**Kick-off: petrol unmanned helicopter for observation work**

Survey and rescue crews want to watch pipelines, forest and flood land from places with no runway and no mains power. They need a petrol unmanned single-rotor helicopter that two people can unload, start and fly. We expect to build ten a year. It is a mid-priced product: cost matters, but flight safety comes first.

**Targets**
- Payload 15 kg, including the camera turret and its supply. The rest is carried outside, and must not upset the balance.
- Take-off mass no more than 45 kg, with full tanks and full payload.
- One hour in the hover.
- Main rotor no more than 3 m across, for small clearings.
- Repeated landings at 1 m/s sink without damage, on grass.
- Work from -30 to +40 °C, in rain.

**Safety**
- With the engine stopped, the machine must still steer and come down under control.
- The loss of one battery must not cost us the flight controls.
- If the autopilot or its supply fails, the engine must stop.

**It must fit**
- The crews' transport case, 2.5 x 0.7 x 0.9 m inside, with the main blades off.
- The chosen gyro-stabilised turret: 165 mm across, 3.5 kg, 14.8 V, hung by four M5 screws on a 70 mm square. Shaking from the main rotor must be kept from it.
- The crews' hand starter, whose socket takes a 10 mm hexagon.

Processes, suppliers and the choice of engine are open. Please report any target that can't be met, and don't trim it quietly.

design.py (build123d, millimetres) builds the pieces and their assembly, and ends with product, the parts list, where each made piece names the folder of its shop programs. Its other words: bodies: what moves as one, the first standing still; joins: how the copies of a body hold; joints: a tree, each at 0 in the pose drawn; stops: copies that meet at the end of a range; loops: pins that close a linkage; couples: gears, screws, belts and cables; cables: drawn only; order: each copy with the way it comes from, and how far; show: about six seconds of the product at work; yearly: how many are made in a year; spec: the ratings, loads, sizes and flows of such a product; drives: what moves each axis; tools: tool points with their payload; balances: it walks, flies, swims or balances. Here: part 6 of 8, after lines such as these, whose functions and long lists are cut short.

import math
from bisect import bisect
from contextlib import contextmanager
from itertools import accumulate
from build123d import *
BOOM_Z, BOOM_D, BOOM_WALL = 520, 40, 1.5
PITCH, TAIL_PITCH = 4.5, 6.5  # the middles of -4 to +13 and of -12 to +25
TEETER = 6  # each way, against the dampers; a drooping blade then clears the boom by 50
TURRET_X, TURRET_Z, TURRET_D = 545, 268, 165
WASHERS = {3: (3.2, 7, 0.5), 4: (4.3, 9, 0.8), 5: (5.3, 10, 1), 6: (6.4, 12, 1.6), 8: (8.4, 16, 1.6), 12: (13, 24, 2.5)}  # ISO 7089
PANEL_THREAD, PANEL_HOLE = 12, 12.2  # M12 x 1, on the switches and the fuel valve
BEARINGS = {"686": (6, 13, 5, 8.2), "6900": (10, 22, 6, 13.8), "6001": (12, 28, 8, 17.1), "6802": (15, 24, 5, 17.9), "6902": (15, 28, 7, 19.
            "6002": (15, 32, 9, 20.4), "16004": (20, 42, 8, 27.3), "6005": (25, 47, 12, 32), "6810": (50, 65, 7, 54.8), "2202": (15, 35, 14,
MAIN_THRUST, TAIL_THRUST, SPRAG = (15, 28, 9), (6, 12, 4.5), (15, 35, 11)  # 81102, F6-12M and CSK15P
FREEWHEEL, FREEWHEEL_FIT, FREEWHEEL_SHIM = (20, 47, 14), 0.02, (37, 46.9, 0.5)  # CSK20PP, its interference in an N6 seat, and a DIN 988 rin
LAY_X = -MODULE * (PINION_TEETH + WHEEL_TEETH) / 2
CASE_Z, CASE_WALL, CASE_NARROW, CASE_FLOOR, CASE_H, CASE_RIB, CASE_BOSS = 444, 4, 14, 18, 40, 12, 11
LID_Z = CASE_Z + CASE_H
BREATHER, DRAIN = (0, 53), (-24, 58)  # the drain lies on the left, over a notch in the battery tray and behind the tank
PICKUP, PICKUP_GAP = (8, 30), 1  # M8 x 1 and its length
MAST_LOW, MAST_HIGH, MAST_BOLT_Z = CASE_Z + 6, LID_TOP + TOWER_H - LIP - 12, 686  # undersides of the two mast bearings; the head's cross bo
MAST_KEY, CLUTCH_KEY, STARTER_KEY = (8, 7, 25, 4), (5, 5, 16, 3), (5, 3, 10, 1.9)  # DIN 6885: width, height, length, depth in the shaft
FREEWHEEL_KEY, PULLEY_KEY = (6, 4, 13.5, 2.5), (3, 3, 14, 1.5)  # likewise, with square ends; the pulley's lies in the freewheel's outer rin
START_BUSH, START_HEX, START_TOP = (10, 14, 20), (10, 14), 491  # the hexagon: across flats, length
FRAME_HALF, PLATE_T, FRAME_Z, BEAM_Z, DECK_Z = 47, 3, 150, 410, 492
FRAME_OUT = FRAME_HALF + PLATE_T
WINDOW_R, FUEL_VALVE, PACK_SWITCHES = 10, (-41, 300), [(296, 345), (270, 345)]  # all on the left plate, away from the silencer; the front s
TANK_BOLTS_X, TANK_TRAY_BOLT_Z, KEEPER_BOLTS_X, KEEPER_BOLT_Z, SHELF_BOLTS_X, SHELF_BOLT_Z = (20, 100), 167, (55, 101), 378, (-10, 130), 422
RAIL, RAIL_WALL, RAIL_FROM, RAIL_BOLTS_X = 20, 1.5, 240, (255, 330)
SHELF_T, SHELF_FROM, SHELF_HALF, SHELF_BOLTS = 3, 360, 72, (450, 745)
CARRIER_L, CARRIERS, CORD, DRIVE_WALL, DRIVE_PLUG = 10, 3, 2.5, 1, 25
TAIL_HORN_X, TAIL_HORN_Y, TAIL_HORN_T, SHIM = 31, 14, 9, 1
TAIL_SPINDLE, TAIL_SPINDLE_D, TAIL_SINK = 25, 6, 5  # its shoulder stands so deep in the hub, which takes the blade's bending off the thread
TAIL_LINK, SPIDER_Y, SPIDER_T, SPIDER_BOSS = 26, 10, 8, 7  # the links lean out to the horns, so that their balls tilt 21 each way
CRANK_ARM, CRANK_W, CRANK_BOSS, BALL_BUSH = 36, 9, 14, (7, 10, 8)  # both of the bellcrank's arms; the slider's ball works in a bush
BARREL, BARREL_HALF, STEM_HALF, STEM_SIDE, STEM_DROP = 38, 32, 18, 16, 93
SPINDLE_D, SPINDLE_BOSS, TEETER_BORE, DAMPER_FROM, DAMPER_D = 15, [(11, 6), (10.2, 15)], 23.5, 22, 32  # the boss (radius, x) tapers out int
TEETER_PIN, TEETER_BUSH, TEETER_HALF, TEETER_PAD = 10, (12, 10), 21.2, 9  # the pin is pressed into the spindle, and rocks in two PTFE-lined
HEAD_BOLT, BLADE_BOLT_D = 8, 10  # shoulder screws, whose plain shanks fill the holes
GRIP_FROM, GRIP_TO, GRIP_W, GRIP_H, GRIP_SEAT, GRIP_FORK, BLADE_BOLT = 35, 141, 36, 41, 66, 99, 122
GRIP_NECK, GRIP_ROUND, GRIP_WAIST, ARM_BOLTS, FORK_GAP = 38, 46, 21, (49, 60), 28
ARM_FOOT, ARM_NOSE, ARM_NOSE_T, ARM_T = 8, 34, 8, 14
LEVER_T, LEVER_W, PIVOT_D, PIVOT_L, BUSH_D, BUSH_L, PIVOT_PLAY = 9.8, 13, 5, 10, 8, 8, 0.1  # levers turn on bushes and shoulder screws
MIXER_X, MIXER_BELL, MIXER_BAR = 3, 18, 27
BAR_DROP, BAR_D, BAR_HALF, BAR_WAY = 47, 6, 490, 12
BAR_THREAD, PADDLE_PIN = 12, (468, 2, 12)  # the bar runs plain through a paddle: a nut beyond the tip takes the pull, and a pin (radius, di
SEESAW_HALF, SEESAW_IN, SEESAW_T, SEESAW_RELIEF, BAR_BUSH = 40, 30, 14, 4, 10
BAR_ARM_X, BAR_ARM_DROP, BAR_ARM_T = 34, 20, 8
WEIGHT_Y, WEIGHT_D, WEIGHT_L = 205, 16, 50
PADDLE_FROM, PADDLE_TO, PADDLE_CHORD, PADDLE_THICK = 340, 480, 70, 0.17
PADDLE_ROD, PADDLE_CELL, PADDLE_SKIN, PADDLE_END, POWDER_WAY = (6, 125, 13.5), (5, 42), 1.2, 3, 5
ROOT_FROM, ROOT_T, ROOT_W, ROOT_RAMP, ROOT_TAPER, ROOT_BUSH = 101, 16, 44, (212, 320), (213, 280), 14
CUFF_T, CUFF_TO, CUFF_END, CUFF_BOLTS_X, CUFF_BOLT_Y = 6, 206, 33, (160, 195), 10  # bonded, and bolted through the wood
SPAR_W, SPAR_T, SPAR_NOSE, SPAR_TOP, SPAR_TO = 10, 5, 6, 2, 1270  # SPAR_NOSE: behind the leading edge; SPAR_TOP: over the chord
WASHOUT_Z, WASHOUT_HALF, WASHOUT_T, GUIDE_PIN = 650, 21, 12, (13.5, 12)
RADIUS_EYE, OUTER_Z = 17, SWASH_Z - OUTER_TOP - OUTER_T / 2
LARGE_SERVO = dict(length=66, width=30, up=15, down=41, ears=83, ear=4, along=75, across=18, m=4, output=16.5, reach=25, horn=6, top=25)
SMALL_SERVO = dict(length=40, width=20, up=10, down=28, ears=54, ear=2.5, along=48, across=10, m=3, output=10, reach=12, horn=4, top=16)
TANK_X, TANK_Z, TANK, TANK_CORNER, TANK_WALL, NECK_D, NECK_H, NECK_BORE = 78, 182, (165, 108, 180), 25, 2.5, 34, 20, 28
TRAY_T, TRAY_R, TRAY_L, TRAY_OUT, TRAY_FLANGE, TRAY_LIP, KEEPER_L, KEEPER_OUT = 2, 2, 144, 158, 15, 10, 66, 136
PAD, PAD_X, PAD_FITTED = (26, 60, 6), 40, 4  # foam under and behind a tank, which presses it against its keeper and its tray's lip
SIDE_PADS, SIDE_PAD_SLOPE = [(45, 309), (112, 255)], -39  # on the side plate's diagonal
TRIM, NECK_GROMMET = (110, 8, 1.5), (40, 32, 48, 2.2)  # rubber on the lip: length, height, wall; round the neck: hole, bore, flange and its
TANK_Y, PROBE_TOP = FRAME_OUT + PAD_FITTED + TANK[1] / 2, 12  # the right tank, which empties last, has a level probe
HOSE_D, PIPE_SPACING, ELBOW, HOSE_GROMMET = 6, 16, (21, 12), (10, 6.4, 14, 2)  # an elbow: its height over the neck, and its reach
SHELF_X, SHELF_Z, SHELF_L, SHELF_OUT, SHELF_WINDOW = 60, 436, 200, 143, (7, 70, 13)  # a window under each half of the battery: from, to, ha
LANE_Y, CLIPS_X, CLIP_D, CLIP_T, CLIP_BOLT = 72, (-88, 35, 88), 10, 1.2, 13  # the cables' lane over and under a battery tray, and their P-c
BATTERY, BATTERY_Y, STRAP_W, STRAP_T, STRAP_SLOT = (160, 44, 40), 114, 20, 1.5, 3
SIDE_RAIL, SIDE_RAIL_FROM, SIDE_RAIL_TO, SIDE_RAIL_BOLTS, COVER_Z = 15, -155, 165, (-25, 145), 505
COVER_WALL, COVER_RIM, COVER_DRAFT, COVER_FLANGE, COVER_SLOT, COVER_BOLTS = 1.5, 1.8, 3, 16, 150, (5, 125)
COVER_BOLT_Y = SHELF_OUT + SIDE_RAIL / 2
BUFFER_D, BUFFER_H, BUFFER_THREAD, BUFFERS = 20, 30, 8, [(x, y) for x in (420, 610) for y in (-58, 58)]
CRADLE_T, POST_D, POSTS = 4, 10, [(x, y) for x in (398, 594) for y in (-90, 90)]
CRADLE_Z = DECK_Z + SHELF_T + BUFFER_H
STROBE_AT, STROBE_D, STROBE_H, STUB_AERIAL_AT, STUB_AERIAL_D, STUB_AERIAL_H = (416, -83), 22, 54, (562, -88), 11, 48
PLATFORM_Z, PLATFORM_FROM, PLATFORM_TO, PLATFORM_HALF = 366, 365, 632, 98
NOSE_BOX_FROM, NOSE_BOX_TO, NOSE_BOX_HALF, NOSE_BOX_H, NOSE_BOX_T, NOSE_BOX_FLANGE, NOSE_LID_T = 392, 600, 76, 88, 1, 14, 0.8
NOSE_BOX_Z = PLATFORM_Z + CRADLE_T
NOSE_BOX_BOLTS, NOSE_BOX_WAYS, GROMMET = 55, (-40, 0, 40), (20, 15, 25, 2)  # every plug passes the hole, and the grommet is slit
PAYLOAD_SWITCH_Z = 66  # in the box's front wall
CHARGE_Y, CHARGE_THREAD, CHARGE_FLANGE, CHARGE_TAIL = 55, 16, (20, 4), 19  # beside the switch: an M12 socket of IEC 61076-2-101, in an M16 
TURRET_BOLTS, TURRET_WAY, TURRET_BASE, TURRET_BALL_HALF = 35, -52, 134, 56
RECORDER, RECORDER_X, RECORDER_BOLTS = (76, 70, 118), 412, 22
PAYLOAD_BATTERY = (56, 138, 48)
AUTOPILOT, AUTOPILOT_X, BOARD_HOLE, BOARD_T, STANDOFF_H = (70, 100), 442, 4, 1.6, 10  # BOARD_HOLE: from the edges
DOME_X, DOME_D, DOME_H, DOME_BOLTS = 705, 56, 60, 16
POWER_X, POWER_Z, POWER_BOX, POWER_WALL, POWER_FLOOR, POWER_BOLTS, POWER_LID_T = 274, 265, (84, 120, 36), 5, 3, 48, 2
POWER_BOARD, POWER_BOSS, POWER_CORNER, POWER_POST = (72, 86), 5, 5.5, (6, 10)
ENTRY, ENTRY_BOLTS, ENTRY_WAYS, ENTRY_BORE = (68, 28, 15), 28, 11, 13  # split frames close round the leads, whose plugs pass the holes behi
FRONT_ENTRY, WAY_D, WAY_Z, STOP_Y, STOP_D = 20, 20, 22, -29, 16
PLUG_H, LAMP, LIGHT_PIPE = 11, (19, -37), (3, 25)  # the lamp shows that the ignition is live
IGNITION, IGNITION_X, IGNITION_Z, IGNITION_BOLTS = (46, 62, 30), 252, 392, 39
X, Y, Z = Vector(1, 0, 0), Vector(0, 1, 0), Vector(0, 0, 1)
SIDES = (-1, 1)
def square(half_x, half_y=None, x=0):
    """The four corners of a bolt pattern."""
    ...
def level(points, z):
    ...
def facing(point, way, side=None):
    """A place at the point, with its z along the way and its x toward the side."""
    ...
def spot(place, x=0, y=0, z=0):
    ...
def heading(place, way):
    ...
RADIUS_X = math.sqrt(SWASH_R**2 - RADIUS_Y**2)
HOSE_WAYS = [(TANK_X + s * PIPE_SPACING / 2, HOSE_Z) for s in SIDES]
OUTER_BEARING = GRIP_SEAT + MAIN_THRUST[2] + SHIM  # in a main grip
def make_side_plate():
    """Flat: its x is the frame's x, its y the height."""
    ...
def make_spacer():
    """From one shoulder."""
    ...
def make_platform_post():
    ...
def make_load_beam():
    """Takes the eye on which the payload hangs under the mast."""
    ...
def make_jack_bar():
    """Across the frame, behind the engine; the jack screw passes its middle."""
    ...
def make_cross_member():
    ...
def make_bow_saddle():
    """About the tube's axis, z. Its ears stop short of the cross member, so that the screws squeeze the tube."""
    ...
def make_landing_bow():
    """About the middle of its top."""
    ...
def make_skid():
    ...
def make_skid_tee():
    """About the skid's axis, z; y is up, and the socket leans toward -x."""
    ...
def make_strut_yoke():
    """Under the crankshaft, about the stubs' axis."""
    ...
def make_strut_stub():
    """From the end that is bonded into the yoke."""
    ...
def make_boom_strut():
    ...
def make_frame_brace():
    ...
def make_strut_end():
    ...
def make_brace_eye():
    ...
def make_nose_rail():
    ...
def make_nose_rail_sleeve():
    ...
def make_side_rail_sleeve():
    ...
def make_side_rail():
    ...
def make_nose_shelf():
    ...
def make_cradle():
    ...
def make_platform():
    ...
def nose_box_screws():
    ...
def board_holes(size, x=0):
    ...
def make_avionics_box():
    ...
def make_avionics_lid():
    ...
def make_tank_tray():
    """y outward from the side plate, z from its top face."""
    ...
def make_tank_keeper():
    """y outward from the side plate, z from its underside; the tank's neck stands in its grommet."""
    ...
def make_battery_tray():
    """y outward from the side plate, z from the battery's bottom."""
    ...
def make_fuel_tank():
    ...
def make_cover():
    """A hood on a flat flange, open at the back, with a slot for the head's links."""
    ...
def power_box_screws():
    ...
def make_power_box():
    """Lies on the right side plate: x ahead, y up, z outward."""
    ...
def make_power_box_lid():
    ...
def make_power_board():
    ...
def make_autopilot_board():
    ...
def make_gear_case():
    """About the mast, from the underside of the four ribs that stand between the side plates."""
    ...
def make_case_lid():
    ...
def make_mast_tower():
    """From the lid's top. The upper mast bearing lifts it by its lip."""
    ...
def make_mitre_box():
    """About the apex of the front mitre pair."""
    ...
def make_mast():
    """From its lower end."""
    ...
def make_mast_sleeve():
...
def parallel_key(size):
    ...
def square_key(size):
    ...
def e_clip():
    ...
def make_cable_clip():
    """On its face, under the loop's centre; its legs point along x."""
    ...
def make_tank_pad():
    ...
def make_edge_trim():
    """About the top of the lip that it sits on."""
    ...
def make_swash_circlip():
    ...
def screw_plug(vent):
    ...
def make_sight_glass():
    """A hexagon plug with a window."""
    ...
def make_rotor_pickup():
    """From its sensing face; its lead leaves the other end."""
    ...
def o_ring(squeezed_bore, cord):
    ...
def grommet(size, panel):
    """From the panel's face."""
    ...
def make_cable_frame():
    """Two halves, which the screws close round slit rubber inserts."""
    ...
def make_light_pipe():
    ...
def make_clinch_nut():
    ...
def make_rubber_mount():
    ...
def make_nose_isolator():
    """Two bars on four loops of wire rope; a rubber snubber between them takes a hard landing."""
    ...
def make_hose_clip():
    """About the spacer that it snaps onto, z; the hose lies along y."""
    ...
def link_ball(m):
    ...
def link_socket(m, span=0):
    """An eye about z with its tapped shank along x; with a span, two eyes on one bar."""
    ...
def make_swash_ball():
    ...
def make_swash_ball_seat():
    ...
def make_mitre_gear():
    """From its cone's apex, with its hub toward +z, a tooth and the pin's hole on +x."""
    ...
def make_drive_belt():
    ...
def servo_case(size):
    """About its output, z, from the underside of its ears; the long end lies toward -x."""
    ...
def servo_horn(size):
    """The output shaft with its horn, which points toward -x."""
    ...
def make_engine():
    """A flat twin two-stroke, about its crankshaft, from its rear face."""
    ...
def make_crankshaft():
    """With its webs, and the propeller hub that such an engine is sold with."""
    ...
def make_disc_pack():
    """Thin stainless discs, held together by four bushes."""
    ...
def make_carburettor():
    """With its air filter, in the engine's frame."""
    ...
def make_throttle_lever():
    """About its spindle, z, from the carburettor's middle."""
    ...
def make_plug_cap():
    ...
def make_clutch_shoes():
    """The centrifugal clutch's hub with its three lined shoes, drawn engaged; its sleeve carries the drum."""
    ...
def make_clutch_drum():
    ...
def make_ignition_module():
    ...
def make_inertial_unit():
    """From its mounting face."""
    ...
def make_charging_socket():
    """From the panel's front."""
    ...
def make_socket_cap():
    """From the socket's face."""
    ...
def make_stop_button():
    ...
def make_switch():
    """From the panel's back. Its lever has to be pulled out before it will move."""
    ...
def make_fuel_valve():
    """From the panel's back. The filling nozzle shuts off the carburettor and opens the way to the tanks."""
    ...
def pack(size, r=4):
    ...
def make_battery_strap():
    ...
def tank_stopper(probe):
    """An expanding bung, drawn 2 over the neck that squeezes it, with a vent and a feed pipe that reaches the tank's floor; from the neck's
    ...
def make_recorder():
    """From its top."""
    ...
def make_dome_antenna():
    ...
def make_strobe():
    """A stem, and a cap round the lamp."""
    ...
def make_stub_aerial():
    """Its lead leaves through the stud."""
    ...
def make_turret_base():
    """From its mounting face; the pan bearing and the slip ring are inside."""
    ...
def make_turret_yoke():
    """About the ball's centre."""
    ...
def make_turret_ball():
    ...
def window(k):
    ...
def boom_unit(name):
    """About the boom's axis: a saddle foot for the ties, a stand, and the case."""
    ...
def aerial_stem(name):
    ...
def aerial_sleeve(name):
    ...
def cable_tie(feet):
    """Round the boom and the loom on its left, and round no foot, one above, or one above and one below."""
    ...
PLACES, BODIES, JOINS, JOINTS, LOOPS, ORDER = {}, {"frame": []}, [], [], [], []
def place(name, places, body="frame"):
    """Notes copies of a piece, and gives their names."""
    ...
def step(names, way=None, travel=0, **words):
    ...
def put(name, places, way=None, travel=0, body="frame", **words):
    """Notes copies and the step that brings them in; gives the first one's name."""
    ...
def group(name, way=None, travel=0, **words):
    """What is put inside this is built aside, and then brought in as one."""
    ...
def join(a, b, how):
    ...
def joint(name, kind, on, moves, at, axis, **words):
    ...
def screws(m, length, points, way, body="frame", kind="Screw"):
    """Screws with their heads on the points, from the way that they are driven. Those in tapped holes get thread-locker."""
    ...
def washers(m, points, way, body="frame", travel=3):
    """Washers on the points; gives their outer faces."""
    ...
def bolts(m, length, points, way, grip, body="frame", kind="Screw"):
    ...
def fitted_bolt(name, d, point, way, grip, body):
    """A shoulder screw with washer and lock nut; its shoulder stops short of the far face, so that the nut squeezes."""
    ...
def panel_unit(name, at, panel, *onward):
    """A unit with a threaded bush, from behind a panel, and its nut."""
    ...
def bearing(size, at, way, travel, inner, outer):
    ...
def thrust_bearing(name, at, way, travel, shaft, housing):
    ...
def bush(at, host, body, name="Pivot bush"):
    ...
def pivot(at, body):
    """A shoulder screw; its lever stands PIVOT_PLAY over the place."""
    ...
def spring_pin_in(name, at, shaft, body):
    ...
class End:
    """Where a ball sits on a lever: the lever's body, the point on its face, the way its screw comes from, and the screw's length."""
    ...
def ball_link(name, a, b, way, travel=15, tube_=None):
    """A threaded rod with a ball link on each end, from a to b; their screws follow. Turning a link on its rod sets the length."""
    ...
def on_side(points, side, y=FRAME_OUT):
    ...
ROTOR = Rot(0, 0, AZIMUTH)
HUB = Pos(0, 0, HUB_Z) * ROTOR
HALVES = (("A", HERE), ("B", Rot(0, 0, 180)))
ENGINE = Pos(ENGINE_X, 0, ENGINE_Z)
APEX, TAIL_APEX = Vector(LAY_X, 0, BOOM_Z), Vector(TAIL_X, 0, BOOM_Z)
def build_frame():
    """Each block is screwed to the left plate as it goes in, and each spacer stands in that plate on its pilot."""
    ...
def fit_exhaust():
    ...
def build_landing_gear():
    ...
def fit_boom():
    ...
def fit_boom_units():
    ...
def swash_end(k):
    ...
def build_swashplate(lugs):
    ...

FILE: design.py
def build_washout():
    """Gives the ends whose screws follow: on the swashplate, and on the bar's arms."""
    base, on_swash, on_bar = ROTOR * Pos(0, 0, WASHOUT_Z), [], []
    put("Washout base", base, body="washout")
    joint("washout", "slide", "rotor", "washout", base.position, Z)
    for k, (half, turn) in enumerate(HALVES):
        at, body, link = base * turn, f"washout arm {half}", f"radius link {half}"
        out, face = heading(at, Y), WASHOUT_HALF + PIVOT_PLAY
        arm, eye = facing(spot(at, 0, face), out, heading(at, X)), facing(spot(at, -RADIUS_X, face - PIVOT_PLAY), -out, heading(at, X))
        on_swash.append(swash_end(2 * k))
        on_bar.append(End("stabiliser", spot(HUB * turn, BAR_ARM_X, SEESAW_IN - 2 * PIVOT_PLAY - BAR_ARM_T, -BAR_DROP - BAR_ARM_DROP), -out))
        with group(body, out, 15):
            bush(arm, put("Washout arm", arm, body=body), body)
            with group(link, -out, 10):
                bush(eye, put("Radius link", eye, body=link), link)
                put("Rod M4x16", facing(spot(eye, 0, -RADIUS_EYE + 7, LEVER_T / 2), Z), -Z, 10, link)
                step(on_swash[-1].socket(on_swash[-1].centre + Z, link) + on_swash[-1].ball(), -Z, 12)
            pivot(eye * Pos(0, 0, -PIVOT_PLAY), body)
            end = End(body, spot(arm, BAR_ARM_X), -out)
            ball_link(f"bar link {half}", end, on_bar[-1], -out)
            end.screw()
        pivot(arm * Pos(0, 0, -PIVOT_PLAY), "washout")
        joint(body, "hinge", "washout", body, arm.position, out)
        joint(link, "hinge", body, link, eye.position, out)
        LOOPS.append({"between": [link, "swash inner"], "type": "ball", "at": list(on_swash[-1].centre), "axis": list(on_swash[-1].way)})
    return on_swash, on_bar


def build_head():
    """Gives the mixing levers' inner ends."""
    bar, across, ends = HUB * Pos(0, 0, -BAR_DROP), heading(HUB, Y), []
    block = put("Head block", HUB, body="rotor")
    with group("seesaw", -Z, 60):
        seesaw = put("Seesaw", bar, body="seesaw")
        for _, turn in HALVES:
            bush(bar * turn * facing((STEM_HALF + PIVOT_PLAY, 0, 0), X), seesaw, "seesaw")
            bush(bar * turn * facing((0, SEESAW_IN, 0), Y), seesaw, "seesaw", "Bar bush")
    for _, turn in HALVES:
        pivot(bar * turn * facing((STEM_HALF, 0, 0), X), "rotor")
        put("Bar arm", bar * turn * facing((0, SEESAW_IN - 2 * PIVOT_PLAY, 0), -Y, X), -Z, 25, "stabiliser")
    put("Stabiliser bar", bar, across, BAR_HALF + SEESAW_HALF + 5, "stabiliser")
    for half, turn in HALVES:
        out = heading(bar * turn, Y)
        put("Bar weight", bar * turn * facing((0, WEIGHT_Y, 0), Y, -X), out, BAR_HALF - WEIGHT_Y + WEIGHT_L, "stabiliser")
        put("Set screw", [bar * turn * Pos(0, y, BAR_D / 2 + 5) for y in (SEESAW_IN - 2 * PIVOT_PLAY - BAR_ARM_T / 2, WEIGHT_Y)], Z, 8, "stabiliser")
        paddle, (_, length, ahead) = bar * turn * Rot(0, 0, 90), PADDLE_ROD
        with group(f"paddle {half}", out, BAR_HALF - PADDLE_FROM + 3):
            shell = put("Paddle", paddle, body="stabiliser")
            join(put("Paddle weight", paddle * facing(((PADDLE_FROM + PADDLE_TO - length) / 2, -ahead, 0), X), -out, length + 10, "stabiliser"), shell, "glue")
        spring_pin_in("Spring pin 2x12", paddle * Pos(PADDLE_PIN[0], 0, 0), "Stabiliser bar-1", "stabiliser")
        put("Washer M6", paddle * facing((PADDLE_TO, 0, 0), X), out, BAR_THREAD, "stabiliser")
        put("Lock nut M6", paddle * facing((PADDLE_TO + WASHERS[6][2], 0, 0), X), out, BAR_THREAD, "stabiliser")
    for _, turn in HALVES:
        bush(HUB * turn * facing((0, TEETER_HALF - TEETER_BUSH[1], 0), Y), block, "rotor", "Teeter bush")
    spindle = put("Spindle", HUB * facing((0, 0, 0), X, Z), heading(HUB, X), 120, "spindle")
    for _, turn in HALVES:
        join(put("Head damper", HUB * turn * facing((DAMPER_FROM, 0, 0), X), heading(HUB * turn, X), 65, "rotor"), block, "press")
    join(put("Teeter pin", HUB * facing((0, 0, 0), Y), across, 50, "spindle"), spindle, "press")
    put("Teeter clip", [HUB * turn * facing((0, TEETER_HALF + PIVOT_PLAY + 0.025, 0), Y, -Z) for _, turn in HALVES], Z, 12, "spindle")
    join(put("Dowel 4x40", HUB * Pos(*GUIDE_PIN, 8 - STEM_DROP - 40), -Z, 10, "rotor"), block, "press")
    joint("teeter", "hinge", "rotor", "spindle", HUB.position, across, range=[-TEETER, TEETER], holds_by=["Head damper-1", "Spindle-1"])
    joint("seesaw", "hinge", "rotor", "seesaw", bar.position, heading(HUB, X))
    joint("paddle pitch", "hinge", "seesaw", "stabiliser", bar.position, across)
    for half, turn in HALVES:
        arm, body, mixer = HUB * turn, f"grip {half}", f"mixer {half}"
        grip, along, at = arm * Rot(-PITCH, 0, 0), heading(arm, X), lambda x: facing(spot(arm, x), heading(arm, X))
        ahead, end = -heading(grip, Y), OUTER_BEARING + BEARINGS["6002"][2]
        lever_ = grip * facing((MIXER_X, -ARM_NOSE - PIVOT_PLAY, 0), -Y, X)
        put("Spindle shim", at(GRIP_FROM - SHIM), along, 55, "spindle")
        with group(body, along, 95):
            holder = put("Blade grip", grip, body=body)
            join(bearing("6902", at(GRIP_FROM), -along, 10, "spindle", body)[1], holder, "press")
            put("Pitch arm", grip, ahead, 10, body)
            screws(4, 14, [spot(grip, x, -GRIP_W / 2 - ARM_FOOT) for x in ARM_BOLTS], ahead, body)
            with group(mixer, ahead, 10):
                bush(lever_, put("Mixing lever", lever_, body=mixer), mixer)
            pivot(lever_ * Pos(0, 0, -PIVOT_PLAY), body)
        thrust_bearing("Main", at(GRIP_SEAT), along, 80, "spindle", body)
        put("Spindle shim", at(OUTER_BEARING - SHIM), along, 70, "spindle")
        join(bearing("6002", at(OUTER_BEARING), along, 70, "spindle", body)[1], holder, "press")
        put("Spindle washer", at(end), along, 62, "spindle")
        put("Screw M10x20", at(end + 3), along, 80, "spindle")
        joint(f"pitch {half}", "hinge", "spindle", body, spot(arm, GRIP_SEAT), along)
        joint(mixer, "hinge", body, mixer, lever_.position, ahead)
        upper = End(mixer, spot(lever_, MIXER_BAR, 0, LEVER_T), ahead)
        lower = End("seesaw", spot(bar * turn, STEM_HALF + PIVOT_PLAY + LEVER_T / 2, -SEESAW_HALF), -heading(arm, Y))
        ball_link(f"seesaw link {half}", lower, upper, ahead)
        upper.screw()
        lower.screw()
        ends.append(End(mixer, spot(lever_, -MIXER_BELL, 0, LEVER_T), ahead))
    return ends


def fit_head():
    with group("washout", Z, 100):
        on_swash, on_bar = build_washout()
    for end in on_swash:
        end.screw()
    with group("head", Z, 70):
        on_mixers = build_head()
    fitted_bolt("Head bolt", HEAD_BOLT, spot(ROTOR, STEM_HALF, 0, MAST_BOLT_Z), heading(ROTOR, X), 2 * STEM_HALF, "rotor")
    for end in on_bar:
        end.screw()
    for k, ((half, _), upper) in enumerate(zip(HALVES, on_mixers)):
        lower = swash_end(2 * k + 1)
        ball_link(f"swash link {half}", lower, upper, upper.way)
        upper.screw()
        lower.screw()


def fit_rail(name, end, width, across, upright):
    """A square tube from its rear end, with a sleeve for each bolt."""
    rail = put(name, Pos(end))
    for way, xs in ((Y, across), (Z, upright)):
        for x in xs:
            join(put(name + " sleeve", facing(Vector(x, end.Y, end.Z) - way * width / 2, way), way, width + 2), rail, "glue")

def fit_tanks_and_batteries():
    panel_unit("Fuel valve", VALVE, PLATE_T, [-28, 0, 0], [0, 160, 0])
    for side in SIDES:
        at, out = lambda x, z, y=FRAME_OUT: Pos(x, side * y, z) * Rot(0, 0, 90 - 90 * side), side * Y
        middle, floor, shoulder = sum(TANK_BOLTS_X) / 2, TANK_Z - PAD_FITTED, TANK_Z + TANK[2] + NECK_GROMMET[3]
        tray = put("Tank tray", at(middle, floor), out, 20)
        join(put("Edge trim", at(middle + (TRAY_L - TRIM[0]) / 2 - 1, floor + TRAY_LIP, TRAY_OUT - TRAY_T / 2), Z, 10), tray, "glue")
        for s in SIDES:
            join(put("Tank pad", at(TANK_X + s * PAD_X, floor, TANK_Y), Z, 5), tray, "glue")
        for point in on_side(SIDE_PADS, side):
            join(put("Tank pad", facing(point, out, Z.rotate(Axis.Y, -SIDE_PAD_SLOPE)), out, 5), "Side plate-1" if side > 0 else "Side plate-2", "glue")
        screws(5, 16, on_side([(x, TANK_TRAY_BOLT_Z) for x in TANK_BOLTS_X], side, FRAME_OUT + TRAY_T), out)
        with group(f"tank {side}", path=[[0, 0, TRAY_LIP], list(out * 120)]):
            tank = put("Fuel tank", at(TANK_X, TANK_Z, TANK_Y))
            join(tank, put("Tank stopper" if side > 0 else "Probe stopper", at(TANK_X, TANK_Z + TANK[2] + NECK_H, TANK_Y), Z, 200), "press")
        with group(f"keeper {side}", Z, 46):
            put("Tank keeper", at(TANK_X, shoulder))
            put("Neck grommet", facing((TANK_X, side * TANK_Y, shoulder), -Z), -Z, 6)
        screws(5, 16, on_side([(x, KEEPER_BOLT_Z) for x in KEEPER_BOLTS_X], side, FRAME_OUT + TRAY_T), out)
        put("Hose grommet", [facing(p, out) for p in on_side(HOSE_WAYS, side)], out, 8)
        with group(f"battery {side}", out, 60):
            fit_rail("Side rail", Vector(SIDE_RAIL_FROM, side * COVER_BOLT_Y, COVER_Z - SIDE_RAIL / 2), SIDE_RAIL, SIDE_RAIL_BOLTS, COVER_BOLTS)
            put("Battery tray", at(SHELF_X, SHELF_Z), -out, 10)
            bolts(4, 25, on_side([(x, COVER_Z - SIDE_RAIL / 2) for x in SIDE_RAIL_BOLTS], side, SHELF_OUT + SIDE_RAIL), out, SIDE_RAIL + TRAY_T)
            lane = [spot(at(SHELF_X, SHELF_Z, LANE_Y), x) for x in CLIPS_X]
            put("Cable clip", [facing(p, Z, out) for p in lane], Z, 5)
            put("Cable clip", [facing(p - Z * TRAY_T, -Z, out) for p in lane], -Z, 5)
            bolts(4, 14, [p + out * CLIP_BOLT + Z * 2 * CLIP_T for p in lane], Z, TRAY_T + 4 * CLIP_T)
            battery = put("Flight battery", at(SHELF_X, SHELF_Z, BATTERY_Y), X, SHELF_L)
            join(put("Battery strap", at(SHELF_X, SHELF_Z, BATTERY_Y), in_place="tied"), battery, "tie")
        screws(5, 16, on_side([(x, SHELF_BOLT_Z) for x in SHELF_BOLTS_X], side, FRAME_OUT + TRAY_T), out)
    put("Drain plug", facing((*DRAIN, CASE_Z + CASE_NARROW), -Z), -Z, 60)


POWER = facing((POWER_X, -FRAME_OUT, POWER_Z), -Y, X)
VALVE, RIGHT_SWITCH, LEFT_SWITCH = (facing((x, FRAME_HALF, z), Y, Z) for x, z in (FUEL_VALVE, *PACK_SWITCHES))
PAYLOAD_SWITCH = facing((NOSE_BOX_TO - NOSE_BOX_T, 0, NOSE_BOX_Z + PAYLOAD_SWITCH_Z), X, Y)
CHARGING = facing((NOSE_BOX_TO, CHARGE_Y, NOSE_BOX_Z + PAYLOAD_SWITCH_Z), X, Y)


def fit_electrics():
    """The cable frames have slit inserts for their leads, and both boards are varnished against spray."""
    for at in (RIGHT_SWITCH, LEFT_SWITCH):
        panel_unit("Switch", at, PLATE_T)
    put("Power box", POWER, -Y, 10)
    screws(5, 16, [spot(POWER, 0, s * POWER_BOLTS, POWER_FLOOR) for s in SIDES], -Y)
    put("Power board", POWER * Pos(0, 0, POWER_FLOOR + POWER_BOSS), -Y, 35)
    screws(3, 8, [spot(POWER, x, y, POWER_FLOOR + POWER_BOSS + BOARD_T) for x, y in board_holes(POWER_BOARD)], -Y)
    for at in (POWER * facing((0, POWER_BOX[1] / 2, WAY_Z), Y, X), POWER * facing((POWER_BOX[0] / 2, FRONT_ENTRY, WAY_Z), X, Y)):
        put("Cable frame", at, heading(at, Z), 10)
        screws(4, 20, [spot(at, s * ENTRY_BOLTS, 0, ENTRY[2]) for s in SIDES], heading(at, Z))
    put("Ignition module", facing((IGNITION_X, -FRAME_OUT, IGNITION_Z), -Y, X), -Y, 10)
    screws(5, 16, on_side([(IGNITION_X, IGNITION_Z + s * IGNITION_BOLTS) for s in SIDES], -1, FRAME_OUT + 2), -Y)
    put("Stop button", facing(spot(POWER, POWER_BOX[0] / 2, STOP_Y, WAY_Z), X), X, 18)
    lid = put("Power box lid", POWER * Pos(0, 0, POWER_BOX[2]), -Y, 5)
    join(put("Light pipe", POWER * Pos(*LAMP, POWER_BOX[2] + POWER_LID_T), -Y, LIGHT_PIPE[1] + 2), lid, "glue")
    screws(3, 8, [spot(POWER, x, y, POWER_BOX[2] + POWER_LID_T) for x, y in power_box_screws()], -Y)


def build_payload():
    floor, top = NOSE_BOX_Z + NOSE_BOX_T, NOSE_BOX_Z + NOSE_BOX_H
    put("Platform", Pos(0, 0, PLATFORM_Z))
    with group("avionics box", Z, 10):
        box = put("Avionics box", Pos(0, 0, NOSE_BOX_Z))
        for x, y in board_holes(AUTOPILOT, AUTOPILOT_X):
            join(put("Standoff", Pos(x, y, NOSE_BOX_Z), -Z, 12), box, "press")
        for x, y in nose_box_screws():
            join(put("Clinch nut", facing((x, y, top - NOSE_BOX_T), -Z), -Z, 4), box, "press")
        put("Avionics grommet", [facing((NOSE_BOX_FROM, y, NOSE_BOX_Z + NOSE_BOX_H / 2), -X) for y in NOSE_BOX_WAYS], -X, 6)
        panel_unit("Switch", PAYLOAD_SWITCH, NOSE_BOX_T)
        put("Charging socket", CHARGING, X, CHARGE_TAIL + 2)
        put("Socket nut", CHARGING * Pos(0, 0, -NOSE_BOX_T - 3), -X, CHARGE_TAIL)
        put("Socket cap", CHARGING * Pos(0, 0, CHARGE_FLANGE[1]), X, 8)
    ball = Pos(TURRET_X, 0, TURRET_Z)
    step(place("Turret base", Pos(TURRET_X, 0, PLATFORM_Z)) + place("Turret yoke", ball, "turret yoke") + place("Turret ball", ball, "turret ball")
         + [place(name, ball, "turret ball")[0] for name in ("Video window", "Infrared window", "Rangefinder window")], -Z, 10)
    put("Recorder", Pos(RECORDER_X, 0, PLATFORM_Z), -Z, 10)
    put("Screw M5x14", [facing(p, Z) for p in level(square(TURRET_BOLTS, x=TURRET_X) + [(RECORDER_X, s * RECORDER_BOLTS) for s in SIDES], floor)], Z, NOSE_BOX_H + 16)
    put("Autopilot board", Pos(AUTOPILOT_X, 0, NOSE_BOX_Z + STANDOFF_H), Z, 85)
    screws(3, 8, level(board_holes(AUTOPILOT, AUTOPILOT_X), NOSE_BOX_Z + STANDOFF_H + BOARD_T), Z)
    join(put("Payload battery", Pos(TURRET_X, 0, floor), Z, 90), box, "glue")  # on self-adhesive hook and loop tape; it stays in, and is charged through the socket
    put("Avionics lid", Pos(0, 0, NOSE_BOX_Z), Z, 95)
    screws(3, 6, level(nose_box_screws(), top + NOSE_LID_T), Z, kind="Button screw")
    put("Platform post", [Pos(x, y, NOSE_BOX_Z) for x, y in POSTS], Z, 10)
    screws(5, 14, level(POSTS, PLATFORM_Z), -Z)
    joint("turret pan", "hinge", "frame", "turret yoke", ball.position, Z)
    joint("turret tilt", "hinge", "turret yoke", "turret ball", ball.position, -Y, range=[-100, 20])


def fit_nose():
    middle, shelf = FRAME_HALF - RAIL / 2, DECK_Z + SHELF_T
    for side in SIDES:
        with group(f"nose rail {side}", X, 110):
            fit_rail("Nose rail", Vector(RAIL_FROM, side * middle, DECK_Z - RAIL / 2), RAIL, RAIL_BOLTS_X, SHELF_BOLTS)
        bolts(5, 30, on_side([(x, DECK_Z - RAIL / 2) for x in RAIL_BOLTS_X], side), side * Y, RAIL + PLATE_T)
    with group("nose shelf", Z, 10):
        put("Nose shelf", Pos(0, 0, DECK_Z))
        put("Nose isolator", [Pos(x, y, shelf) for x, y in BUFFERS], Z, 5)
        screws(6, 10, level(BUFFERS, DECK_Z), -Z)
        put("Dome antenna", Pos(DOME_X, 0, shelf), Z, 5)
        screws(4, 10, [(DOME_X, s * DOME_BOLTS, DECK_Z) for s in SIDES], -Z)
    bolts(5, 30, [(x, s * middle, shelf) for x in SHELF_BOLTS for s in SIDES], Z, RAIL + SHELF_T)
    with group("cradle", Z, 10):
        put("Cradle", Pos(0, 0, CRADLE_Z))
        put("Strobe", Pos(*STROBE_AT, CRADLE_Z + CRADLE_T), Z, 5)
        screws(6, 10, level([STROBE_AT], CRADLE_Z), -Z)
        put("Stub aerial", Pos(*STUB_AERIAL_AT, CRADLE_Z + CRADLE_T), Z, 15)
        put("Lock nut M6", facing((*STUB_AERIAL_AT, CRADLE_Z), -Z), -Z, 10)
    screws(6, 10, level(BUFFERS, CRADLE_Z + CRADLE_T), Z)
    with group("payload", -Z, 70):
        build_payload()
    screws(5, 14, level(POSTS, CRADLE_Z + CRADLE_T), Z)


def fit_cover_and_blades():
    put("Cover", Pos(0, 0, COVER_Z), path=[[0, 0, 55], [100, 0, 0], [0, 0, 28], [300, 0, 0]])
    rim = [(x, s * COVER_BOLT_Y, COVER_Z + COVER_RIM) for x in COVER_BOLTS for s in SIDES]
    bolts(4, 25, washers(4, rim, Z), Z, WASHERS[4][2] + COVER_RIM + SIDE_RAIL, kind="Button screw")
    for half, turn in HALVES:
        grip, body = HUB * turn * Rot(-PITCH, 0, 0), f"grip {half}"
        up, faces = heading(grip, Z), (grip, grip * Rot(180, 0, 0))
        with group(f"blade {half}", heading(grip, X), 45):
            blade_ = put("Main blade", grip, body=body)
            spar = put("Blade spar", grip * Pos(0, 0, SPAR_TOP - SPAR_T), -up, 12, body)
            join(spar, blade_, "glue")
            join(put("Groove filler", grip, body=body, in_place="poured"), spar, "glue")
            for face in faces:
                join(put("Root cuff", face * Pos(0, 0, ROOT_T / 2), heading(face, Z), 5, body), blade_, "glue")
            join(put("Root bush", grip * Pos(BLADE_BOLT, 0, -FORK_GAP / 2), up, 30, body), blade_, "glue")
            for face in faces:
                screws(5, 30, [spot(face, x, CUFF_BOLT_Y, FORK_GAP / 2) for x in CUFF_BOLTS_X], heading(face, Z), body, "Countersunk screw")
        fitted_bolt("Blade bolt", BLADE_BOLT_D, spot(grip, BLADE_BOLT, 0, GRIP_H / 2), up, GRIP_H, body)


joint("rotor", "hinge", "frame", "rotor", (0, 0, MAST_HIGH), -Z)
joint("layshaft", "hinge", "frame", "layshaft", (LAY_X, 0, LID_Z), Z)
joint("crank", "hinge", "frame", "crank", ENGINE.position, Z)
joint("tail drive", "hinge", "frame", "tail drive", APEX, -X)
joint("tail rotor", "hinge", "frame", "tail rotor", TAIL_APEX, -Y)
SWASH_LUGS = build_frame()
build_landing_gear()
fit_exhaust()
fit_boom()
build_swashplate(SWASH_LUGS)
fit_head()
fit_tanks_and_batteries()
fit_electrics()
fit_nose()
fit_boom_units()
fit_cover_and_blades()


def copies(name, piece):
    return [at * piece for at in PLACES[name]]


if __name__ == "__main__":
    assembly = Compound(children=[
        *copies("Side plate", make_side_plate()),  # Side plate
        *copies("Gear case", make_gear_case()),  # Gear case
        *copies("Shaft seal", make_shaft_seal()),  # Shaft seal
        *copies("Ring dowel", make_ring_dowel()),  # Ring dowel
        *copies("Dowel 4x16", pin(4, 16)),  # Dowel 4x16
        *copies("Layshaft", make_layshaft()),  # Layshaft
        *copies("Bearing 16004 inner", inner_ring("16004")),  # Bearing 16004 inner
        *copies("Bearing 16004 outer", outer_ring("16004")),  # Bearing 16004 outer
        *copies("Mast", make_mast()),  # Mast
        *copies("Bearing 6005 inner", inner_ring("6005")),  # Bearing 6005 inner
        *copies("Bearing 6005 outer", outer_ring("6005")),  # Bearing 6005 outer
        *copies("Mast sleeve", make_mast_sleeve()),  # Mast sleeve
        *copies("Mast key", parallel_key(MAST_KEY)),  # Mast key
        *copies("Main gear", make_main_gear()),  # Main gear
        *copies("Mast nut", make_mast_nut()),  # Mast nut
        *copies("Bearing 6001 inner", inner_ring("6001")),  # Bearing 6001 inner
        *copies("Bearing 6001 outer", outer_ring("6001")),  # Bearing 6001 outer
        *copies("Case lid", make_case_lid()),  # Case lid
        *copies("Dowel 4x12", pin(4, 12)),  # Dowel 4x12
        *copies("Screw M4x20", cap_screw(4, 20)),  # Screw M4x20
        *copies("Breather plug", screw_plug(5)),  # Breather plug
        *copies("Mast tower", make_mast_tower()),  # Mast tower
        *copies("Screw M4x14", cap_screw(4, 14)),  # Screw M4x14
        *copies("Mitre gear", make_mitre_gear()),  # Mitre gear
        *copies("Spring pin 3x16", spring_pin(3, 16)),  # Spring pin 3x16
        *copies("Servo mount", make_servo_mount()),  # Servo mount
        *copies("Swash servo", servo_case(LARGE_SERVO)),  # Swash servo
        *copies("Swash servo horn", servo_horn(LARGE_SERVO)),  # Swash servo horn
        *copies("Screw M4x12", cap_screw(4, 12)),  # Screw M4x12
        *copies("Rod M4x45", pin(4, 45, -45)),  # Rod M4x45
        *copies("Link socket M4", link_socket(4)),  # Link socket M4
        *copies("Link ball M4", link_ball(4)),  # Link ball M4
        *copies("Mitre box", make_mitre_box()),  # Mitre box
        *copies("Filler plug", screw_plug(0)),  # Filler plug
        *copies("Drag link arm", make_drag_link_arm()),  # Drag link arm
        *copies("Screw M4x10", cap_screw(4, 10)),  # Screw M4x10
        *copies("Screw M4x25", cap_screw(4, 25)),  # Screw M4x25
        *copies("Screw M4x16", cap_screw(4, 16)),  # Screw M4x16
        *copies("Layshaft sleeve", make_layshaft_sleeve()),  # Layshaft sleeve
        *copies("Freewheel key", square_key(FREEWHEEL_KEY)),  # Freewheel key
        *copies("Large pulley", make_large_pulley()),  # Large pulley
        *copies("Pulley shim", ring(*FREEWHEEL_SHIM)),  # Pulley shim
        *copies("Main sprag bearing", make_main_sprag_bearing()),  # Main sprag bearing
        *copies("Pulley key", square_key(PULLEY_KEY)),  # Pulley key
        *copies("Pulley circlip", make_pulley_circlip()),  # Pulley circlip
        *copies("Sprag bearing", make_sprag_bearing()),  # Sprag bearing
        *copies("End washer", make_end_washer()),  # End washer
        *copies("Screw M6x14", cap_screw(6, 14)),  # Screw M6x14
        *copies("Screw M5x12", cap_screw(5, 12)),  # Screw M5x12
        *copies("Washer M5", ring(*WASHERS[5])),  # Washer M5
        *copies("Screw M5x20", cap_screw(5, 20)),  # Screw M5x20
        *copies("Spacer", make_spacer()),  # Spacer
        *copies("Screw M5x14", cap_screw(5, 14)),  # Screw M5x14
        *copies("Cross member", make_cross_member()),  # Cross member
        *copies("Load beam", make_load_beam()),  # Load beam
        *copies("Strut yoke", make_strut_yoke()),  # Strut yoke
        *copies("Strut stub", make_strut_stub()),  # Strut stub
        *copies("Load eye", make_load_eye()),  # Load eye
        *copies("Engine", make_engine()),  # Engine
        *copies("Crankshaft", make_crankshaft()),  # Crankshaft
        *copies("Carburettor", make_carburettor()),  # Carburettor
        *copies("Throttle lever", make_throttle_lever()),  # Throttle lever
        *copies("Plug cap", make_plug_cap()),  # Plug cap
        *copies("Engine mount", make_engine_mount()),  # Engine mount
        *copies("Screw M6x20", cap_screw(6, 20)),  # Screw M6x20
        *copies("Fan shroud", make_fan_shroud()),  # Fan shroud
        *copies("Right cowl", make_right_cowl()),  # Right cowl
        *copies("Button screw M3x8", button_screw(3, 8)),  # Button screw M3x8
        *copies("Lock nut M3", lock_nut(3)),  # Lock nut M3
        *copies("Left cowl", make_left_cowl()),  # Left cowl
        *copies("Button screw M4x10", button_screw(4, 10)),  # Button screw M4x10
        *copies("Fan", make_fan()),  # Fan
        *copies("Shroud lid", make_shroud_lid()),  # Shroud lid
        *copies("Clutch key", parallel_key(CLUTCH_KEY)),  # Clutch key
        *copies("Clutch shoes", make_clutch_shoes()),  # Clutch shoes
        *copies("Clutch drum", make_clutch_drum()),  # Clutch drum
        *copies("Small pulley", make_small_pulley()),  # Small pulley
        *copies("Screw M4x35", cap_screw(4, 35)),  # Screw M4x35
        *copies("Bearing 6002 inner", inner_ring("6002")),  # Bearing 6002 inner
        *copies("Bearing 6002 outer", outer_ring("6002")),  # Bearing 6002 outer
        *copies("Drive belt", make_drive_belt()),  # Drive belt
        *copies("Clutch block", make_clutch_block()),  # Clutch block
        *copies("Start bush", ring(START_BUSH[0] + 0.04, START_BUSH[1] + 0.03, START_BUSH[2])),  # Start bush
        *copies("Start shaft", make_start_shaft()),  # Start shaft
        *copies("Start clip", e_clip()),  # Start clip
        *copies("Crank sleeve", make_crank_sleeve()),  # Crank sleeve
        *copies("Drive spacer", make_drive_spacer()),  # Drive spacer
        *copies("Clutch shaft", make_clutch_shaft()),  # Clutch shaft
        *copies("Disc pack", make_disc_pack()),  # Disc pack
        *copies("Starter shim", ring(15.1, 21, SHIM)),  # Starter shim
        *copies("Bearing 2202 inner", inner_ring("2202")),  # Bearing 2202 inner
        *copies("Bearing 2202 outer", outer_ring("2202")),  # Bearing 2202 outer
        *copies("Starter key", parallel_key(STARTER_KEY)),  # Starter key
        *copies("Starter gear", make_starter_gear()),  # Starter gear
        *copies("Crank nut", nut(12, 18, 6)),  # Crank nut
        *copies("Jack bar", make_jack_bar()),  # Jack bar
        *copies("Boom saddle", make_boom_saddle()),  # Boom saddle
        *copies("Screw M5x35", cap_screw(5, 35)),  # Screw M5x35
        *copies("Exhaust mount", make_rubber_mount()),  # Exhaust mount
        *copies("Screw M6x10", cap_screw(6, 10)),  # Screw M6x10
        *copies("Drain plug", screw_plug(0)),  # Drain plug
        *copies("Sight glass", make_sight_glass()),  # Sight glass
        *copies("Rotor pickup", make_rotor_pickup()),  # Rotor pickup
        *copies("Pickup nut", nut(PICKUP[0], 13, 4)),  # Pickup nut
        *copies("Small servo", servo_case(SMALL_SERVO)),  # Small servo
        *copies("Small servo horn", servo_horn(SMALL_SERVO)),  # Small servo horn
        *copies("Screw M3x6", cap_screw(3, 6)),  # Screw M3x6
        *copies("Rod M3x144", pin(3, 144, -144)),  # Rod M3x144
        *copies("Link socket M3", link_socket(3)),  # Link socket M3
        *copies("Link ball M3", link_ball(3)),  # Link ball M3
        *copies("Screw M3x12", cap_screw(3, 12)),  # Screw M3x12
        *copies("Landing bow", make_landing_bow()),  # Landing bow
        *copies("Skid tee", make_skid_tee()),  # Skid tee
        *copies("Bow saddle", make_bow_saddle()),  # Bow saddle
        *copies("Skid", make_skid()),  # Skid
        *copies("Lock nut M4", lock_nut(4)),  # Lock nut M4
        *copies("Silencer can", make_silencer_can()),  # Silencer can
        *copies("Inlet cap", make_inlet_cap()),  # Inlet cap
        *copies("Outlet cap", make_outlet_cap()),  # Outlet cap
        *copies("Tailpipe", make_tailpipe()),  # Tailpipe
        *copies("Silencer hanger", make_silencer_hanger()),  # Silencer hanger
        *copies("Silencer shield", make_silencer_shield()),  # Silencer shield
        *copies("Pipe shield", make_pipe_shield()),  # Pipe shield
        *copies("Right header", make_right_header()),  # Right header
        *copies("Exhaust flange", make_exhaust_flange()),  # Exhaust flange
        *copies("Left header", make_left_header()),  # Left header
        *copies("Screw M6x8", cap_screw(6, 8)),  # Screw M6x8
        *copies("Boom", make_boom()),  # Boom
        *copies("Drive tube", make_drive_tube()),  # Drive tube
        *copies("Bearing carrier", make_bearing_carrier()),  # Bearing carrier
        *copies("Bearing 6900 inner", inner_ring("6900")),  # Bearing 6900 inner
        *copies("Bearing 6900 outer", outer_ring("6900")),  # Bearing 6900 outer
        *copies("Carrier O-ring", o_ring(BOOM_D - 2 * BOOM_WALL - 1.68 * CORD, CORD)),  # Carrier O-ring
        *copies("Drive plug", make_drive_plug()),  # Drive plug
        *copies("Tail servo clamp", make_tail_servo_clamp()),  # Tail servo clamp
        *copies("Washer M3", ring(*WASHERS[3])),  # Washer M3
        *copies("Screw M3x20", cap_screw(3, 20)),  # Screw M3x20
        *copies("Tapping screw", tapping_screw()),  # Tapping screw
        *copies("Quill", make_quill()),  # Quill
        *copies("Stub shaft", make_stub_shaft()),  # Stub shaft
        *copies("Tail case", make_tail_case()),  # Tail case
        *copies("Bellcrank bracket", make_bellcrank_bracket()),  # Bellcrank bracket
        *copies("Tail shaft", make_tail_shaft()),  # Tail shaft
        *copies("Tail cap", make_tail_cap()),  # Tail cap
        *copies("Screw M3x10", cap_screw(3, 10)),  # Screw M3x10
        *copies("Slider ring", make_slider_ring()),  # Slider ring
        *copies("Bearing 6802 inner", inner_ring("6802")),  # Bearing 6802 inner
        *copies("Bearing 6802 outer", outer_ring("6802")),  # Bearing 6802 outer
        *copies("Button screw M3x6", button_screw(3, 6)),  # Button screw M3x6
        *copies("Slider sleeve", make_slider_sleeve()),  # Slider sleeve
        *copies("Pitch spider", make_pitch_spider()),  # Pitch spider
        *copies("Dowel 3x36", pin(3, 36)),  # Dowel 3x36
        *copies("Tail hub", make_tail_hub()),  # Tail hub
        *copies("Spring pin 3x18", spring_pin(3, 18)),  # Spring pin 3x18
        *copies("Tail shim", ring(6.1, 8, SHIM)),  # Tail shim
        *copies("Tail grip", make_tail_grip()),  # Tail grip
        *copies("Bearing 686 inner", inner_ring("686")),  # Bearing 686 inner
        *copies("Bearing 686 outer", outer_ring("686")),  # Bearing 686 outer
        *copies("Tail thrust race", thrust_race(TAIL_THRUST)),  # Tail thrust race
        *copies("Tail thrust washer", thrust_washer(TAIL_THRUST)),  # Tail thrust washer
        *copies("Tail spindle", shoulder_screw(TAIL_SPINDLE_D)),  # Tail spindle
        *copies("Tail link", link_socket(3, TAIL_LINK)),  # Tail link
        *copies("Tail link ball", link_ball(3)),  # Tail link ball
        *copies("Screw M3x14", cap_screw(3, 14)),  # Screw M3x14
        *copies("Tail blade", make_tail_blade()),  # Tail blade
        *copies("Tail cuff", make_tail_cuff()),  # Tail cuff
        *copies("Tail bush", make_tail_bush()),  # Tail bush
        *copies("Tail rivet", make_tail_rivet()),  # Tail rivet
        *copies("Slider ball", link_ball(3)),  # Slider ball
        *copies("Bellcrank", make_bellcrank()),  # Bellcrank
        *copies("Pivot bush", ring(PIVOT_D + 0.03, BUSH_D + 0.03, BUSH_L, (LEVER_T - BUSH_L) / 2)),  # Pivot bush
        *copies("Ball bush", ring(BALL_BUSH[0] + 0.04, BALL_BUSH[1] + 0.03, BALL_BUSH[2], (LEVER_T - BALL_BUSH[2]) / 2)),  # Ball bush
        *copies("Pivot screw", shoulder_screw(PIVOT_D)),  # Pivot screw
        *copies("Rod M3x201", pin(3, 201, -201)),  # Rod M3x201
        *copies("Pushrod tube", make_pushrod_tube()),  # Pushrod tube
        *copies("Strut saddle", make_strut_saddle()),  # Strut saddle
        *copies("Boom cap", make_boom_cap()),  # Boom cap
        *copies("Frame brace", make_frame_brace()),  # Frame brace
        *copies("Strut end", make_strut_end()),  # Strut end
        *copies("Brace eye", make_brace_eye()),  # Brace eye
        *copies("Screw M5x25", cap_screw(5, 25)),  # Screw M5x25
        *copies("Boom strut", make_boom_strut()),  # Boom strut
        *copies("Swash outer", make_swash_outer()),  # Swash outer
        *copies("Bearing 6810 inner", inner_ring("6810")),  # Bearing 6810 inner
        *copies("Bearing 6810 outer", outer_ring("6810")),  # Bearing 6810 outer
        *copies("Washer M4", ring(*WASHERS[4])),  # Washer M4
        *copies("Button screw M4x8", button_screw(4, 8)),  # Button screw M4x8
        *copies("Swash inner", make_swash_inner()),  # Swash inner
        *copies("Swash circlip", make_swash_circlip()),  # Swash circlip
        *copies("Swash ball", make_swash_ball()),  # Swash ball
        *copies("Swash ball seat", make_swash_ball_seat()),  # Swash ball seat
        *copies("Rod M4x68", pin(4, 68, -68)),  # Rod M4x68
        *copies("Washout base", make_washout_base()),  # Washout base
        *copies("Washout arm", make_washout_arm()),  # Washout arm
        *copies("Radius link", make_radius_link()),  # Radius link
        *copies("Rod M4x16", pin(4, 16, -16)),  # Rod M4x16
        *copies("Rod M4x26", pin(4, 26, -26)),  # Rod M4x26
        *copies("Head block", make_head_block()),  # Head block
        *copies("Seesaw", make_seesaw()),  # Seesaw
        *copies("Bar bush", ring(BAR_D + 0.04, BAR_BUSH + 0.03, SEESAW_HALF - SEESAW_IN)),  # Bar bush
        *copies("Bar arm", make_bar_arm()),  # Bar arm

        *copies("Stabiliser bar", make_stabiliser_bar()),  # Stabiliser bar
        *copies("Bar weight", make_bar_weight()),  # Bar weight
        *copies("Set screw", set_screw(4, 5)),  # Set screw
        *copies("Paddle", make_paddle()),  # Paddle
        *copies("Paddle weight", make_paddle_weight()),  # Paddle weight
        *copies("Spring pin 2x12", spring_pin(*PADDLE_PIN[1:])),  # Spring pin 2x12
        *copies("Teeter bush", ring(TEETER_PIN + 0.03, TEETER_BUSH[0] + 0.03, TEETER_BUSH[1])),  # Teeter bush
        *copies("Spindle", make_spindle()),  # Spindle
        *copies("Head damper", ring(SPINDLE_D, DAMPER_D + 0.6, GRIP_FROM - SHIM - DAMPER_FROM)),  # Head damper
        *copies("Teeter pin", make_teeter_pin()),  # Teeter pin
        *copies("Teeter clip", e_clip()),  # Teeter clip
        *copies("Dowel 4x40", pin(4, 40)),  # Dowel 4x40
        *copies("Spindle shim", ring(15.1, 21, SHIM)),  # Spindle shim
        *copies("Blade grip", make_blade_grip()),  # Blade grip
        *copies("Bearing 6902 inner", inner_ring("6902")),  # Bearing 6902 inner
        *copies("Bearing 6902 outer", outer_ring("6902")),  # Bearing 6902 outer
        *copies("Pitch arm", make_pitch_arm()),  # Pitch arm
        *copies("Mixing lever", make_mixing_lever()),  # Mixing lever
        *copies("Main thrust race", thrust_race(MAIN_THRUST)),  # Main thrust race
        *copies("Main thrust washer", thrust_washer(MAIN_THRUST)),  # Main thrust washer
        *copies("Spindle washer", make_spindle_washer()),  # Spindle washer
        *copies("Screw M10x20", cap_screw(10, 20)),  # Screw M10x20
        *copies("Rod M4x29", pin(4, 29, -29)),  # Rod M4x29
        *copies("Head bolt", shoulder_screw(HEAD_BOLT)),  # Head bolt
        *copies("Washer M6", ring(*WASHERS[6])),  # Washer M6
        *copies("Lock nut M6", lock_nut(6)),  # Lock nut M6
        *copies("Rod M4x135", pin(4, 135, -135)),  # Rod M4x135
        *copies("Fuel valve", make_fuel_valve()),  # Fuel valve
        *copies("Panel nut", nut(PANEL_THREAD, 18, 6)),  # Panel nut
        *copies("Tank tray", make_tank_tray()),  # Tank tray
        *copies("Edge trim", make_edge_trim()),  # Edge trim
        *copies("Tank pad", make_tank_pad()),  # Tank pad
        *copies("Screw M5x16", cap_screw(5, 16)),  # Screw M5x16
        *copies("Fuel tank", make_fuel_tank()),  # Fuel tank
        *copies("Probe stopper", tank_stopper(True)),  # Probe stopper
        *copies("Tank keeper", make_tank_keeper()),  # Tank keeper
        *copies("Neck grommet", grommet(NECK_GROMMET, TRAY_T)),  # Neck grommet
        *copies("Hose grommet", grommet(HOSE_GROMMET, PLATE_T)),  # Hose grommet
        *copies("Side rail", make_side_rail()),  # Side rail
        *copies("Side rail sleeve", make_side_rail_sleeve()),  # Side rail sleeve
        *copies("Battery tray", make_battery_tray()),  # Battery tray
        *copies("Cable clip", make_cable_clip()),  # Cable clip
        *copies("Hose clip", make_hose_clip()),  # Hose clip
        *copies("Flight battery", pack(BATTERY)),  # Flight battery
        *copies("Battery strap", make_battery_strap()),  # Battery strap
        *copies("Tank stopper", tank_stopper(False)),  # Tank stopper
        *copies("Switch", make_switch()),  # Switch
        *copies("Power box", make_power_box()),  # Power box
        *copies("Power board", make_power_board()),  # Power board
        *copies("Screw M3x8", cap_screw(3, 8)),  # Screw M3x8
        *copies("Cable frame", make_cable_frame()),  # Cable frame
        *copies("Ignition module", make_ignition_module()),  # Ignition module
        *copies("Inertial unit", make_inertial_unit()),  # Inertial unit
        *copies("Stop button", make_stop_button()),  # Stop button
        *copies("Power box lid", make_power_box_lid()),  # Power box lid
        *copies("Light pipe", make_light_pipe()),  # Light pipe
        *copies("Nose rail", make_nose_rail()),  # Nose rail
        *copies("Nose rail sleeve", make_nose_rail_sleeve()),  # Nose rail sleeve
        *copies("Screw M5x30", cap_screw(5, 30)),  # Screw M5x30
        *copies("Lock nut M5", lock_nut(5)),  # Lock nut M5
        *copies("Nose shelf", make_nose_shelf()),  # Nose shelf
        *copies("Nose isolator", make_nose_isolator()),  # Nose isolator
        *copies("Dome antenna", make_dome_antenna()),  # Dome antenna
        *copies("Cradle", make_cradle()),  # Cradle
        *copies("Strobe", make_strobe()),  # Strobe
        *copies("Stub aerial", make_stub_aerial()),  # Stub aerial
        *copies("Platform", make_platform()),  # Platform
        *copies("Avionics box", make_avionics_box()),  # Avionics box
        *copies("Standoff", ring(3, 4.2, STANDOFF_H)),  # Standoff
        *copies("Clinch nut", make_clinch_nut()),  # Clinch nut
        *copies("Avionics grommet", grommet(GROMMET, NOSE_BOX_T)),  # Avionics grommet
        *copies("Charging socket", make_charging_socket()),  # Charging socket
        *copies("Socket nut", nut(CHARGE_THREAD, 19, 3)),  # Socket nut
        *copies("Socket cap", make_socket_cap()),  # Socket cap
        *copies("Turret base", make_turret_base()),  # Turret base
        *copies("Turret yoke", make_turret_yoke()),  # Turret yoke
        *copies("Turret ball", make_turret_ball()),  # Turret ball
        *copies("Video window", window(0)),  # Video window
        *copies("Infrared window", window(1)),  # Infrared window
        *copies("Rangefinder window", window(2)),  # Rangefinder window
        *copies("Recorder", make_recorder()),  # Recorder
        *copies("Autopilot board", make_autopilot_board()),  # Autopilot board
        *copies("Payload battery", pack(PAYLOAD_BATTERY)),  # Payload battery
        *copies("Avionics lid", make_avionics_lid()),  # Avionics lid
        *copies("Platform post", make_platform_post()),  # Platform post
        *copies("Compass", boom_unit("Compass")),  # Compass
        *copies("Satellite antenna", boom_unit("Satellite antenna")),  # Satellite antenna
        *copies("Modem", boom_unit("Modem")),  # Modem
        *copies("Beacon", boom_unit("Beacon")),  # Beacon
        *copies("Ignition battery", boom_unit("Ignition battery")),  # Ignition battery
        *copies("Command aerial", aerial_stem("Command aerial")),  # Command aerial
        *copies("Command aerial sleeve", aerial_sleeve("Command aerial")),  # Command aerial sleeve
        *copies("Video aerial", aerial_stem("Video aerial")),  # Video aerial
        *copies("Video aerial sleeve", aerial_sleeve("Video aerial")),  # Video aerial sleeve
        *copies("Beacon aerial", aerial_stem("Beacon aerial")),  # Beacon aerial
        *copies("Beacon aerial sleeve", aerial_sleeve("Beacon aerial")),  # Beacon aerial sleeve
        *copies("Loom tie", cable_tie(0)),  # Loom tie
        *copies("Unit tie", cable_tie(1)),  # Unit tie
        *copies("Beacon tie", cable_tie(2)),  # Beacon tie
        *copies("Cover", make_cover()),  # Cover
        *copies("Button screw M4x25", button_screw(4, 25)),  # Button screw M4x25
        *copies("Main blade", make_main_blade()),  # Main blade
        *copies("Blade spar", make_blade_spar()),  # Blade spar
        *copies("Groove filler", make_groove_filler()),  # Groove filler
        *copies("Root cuff", make_root_cuff()),  # Root cuff
        *copies("Root bush", make_root_bush()),  # Root bush
        *copies("Countersunk screw M5x30", countersunk_screw(30)),  # Countersunk screw M5x30
        *copies("Blade bolt", shoulder_screw(BLADE_BOLT_D)),  # Blade bolt
        *copies("Washer M8", ring(*WASHERS[8])),  # Washer M8
        *copies("Washer M12", ring(*WASHERS[12])),  # Washer M12
        *copies("Lock nut M8", lock_nut(8)),  # Lock nut M8
    ])


# ---- Materials and bought parts
AL6061, AL7075, AL5052, AL6063 = "aluminium 6061-T6", "aluminium 7075-T6", "aluminium 5052-H32", "aluminium 6063-T6"
CRMO, STAINLESS = "alloy steel 42CrMo4", "stainless steel 304"
BLACK, BRIGHT, STEEL, DARK_STEEL, POLISHED = "black anodised", "aluminium", "steel", "blackened steel", "polished stainless steel"
ENGINE_UNIT = "two-cylinder opposed two-stroke petrol motor 140 cc, 10.3 kW at 7200 rpm, with Hall pickup, head thermistor, and a carburettor with choke whose throttle springs to idle"
CLUTCH_UNIT = "centrifugal clutch 84 mm, three lined shoes, 25 N m"
STEADY_UNIT = "self-aligning ball bearing 2202-2RS, 15 x 35 x 14, radial, 7.4 kN, 1.5 degrees, 12,000 rpm"
CHARGE_UNIT = "sealed panel socket M12, 4 ways, 4 A, with its nut and cap"
TURRET_UNIT = "gyro-stabilised camera turret 165 mm, two motors with encoders, slip ring, 14.8 V 30 W"
LAY_UNIT = "deep groove ball bearing 16004, 20 x 42 x 8, 7.9 kN, static 4.45 kN"
THRUST_UNIT = "axial cylindrical roller bearing 81102, 15 x 28 x 9, 14.4 kN, static 28.5 kN"
LARGE_UNIT, SMALL_UNIT = "sealed servo 66 x 30, metal gears, 7.4 V 5 A, 6 N m", "sealed servo 40 x 20, metal gears, 7.4 V 2.5 A, 2 N m"


def made(folder, material, finish, **words):
    return {"folder": folder, "material": material, "finish": finish, **words}
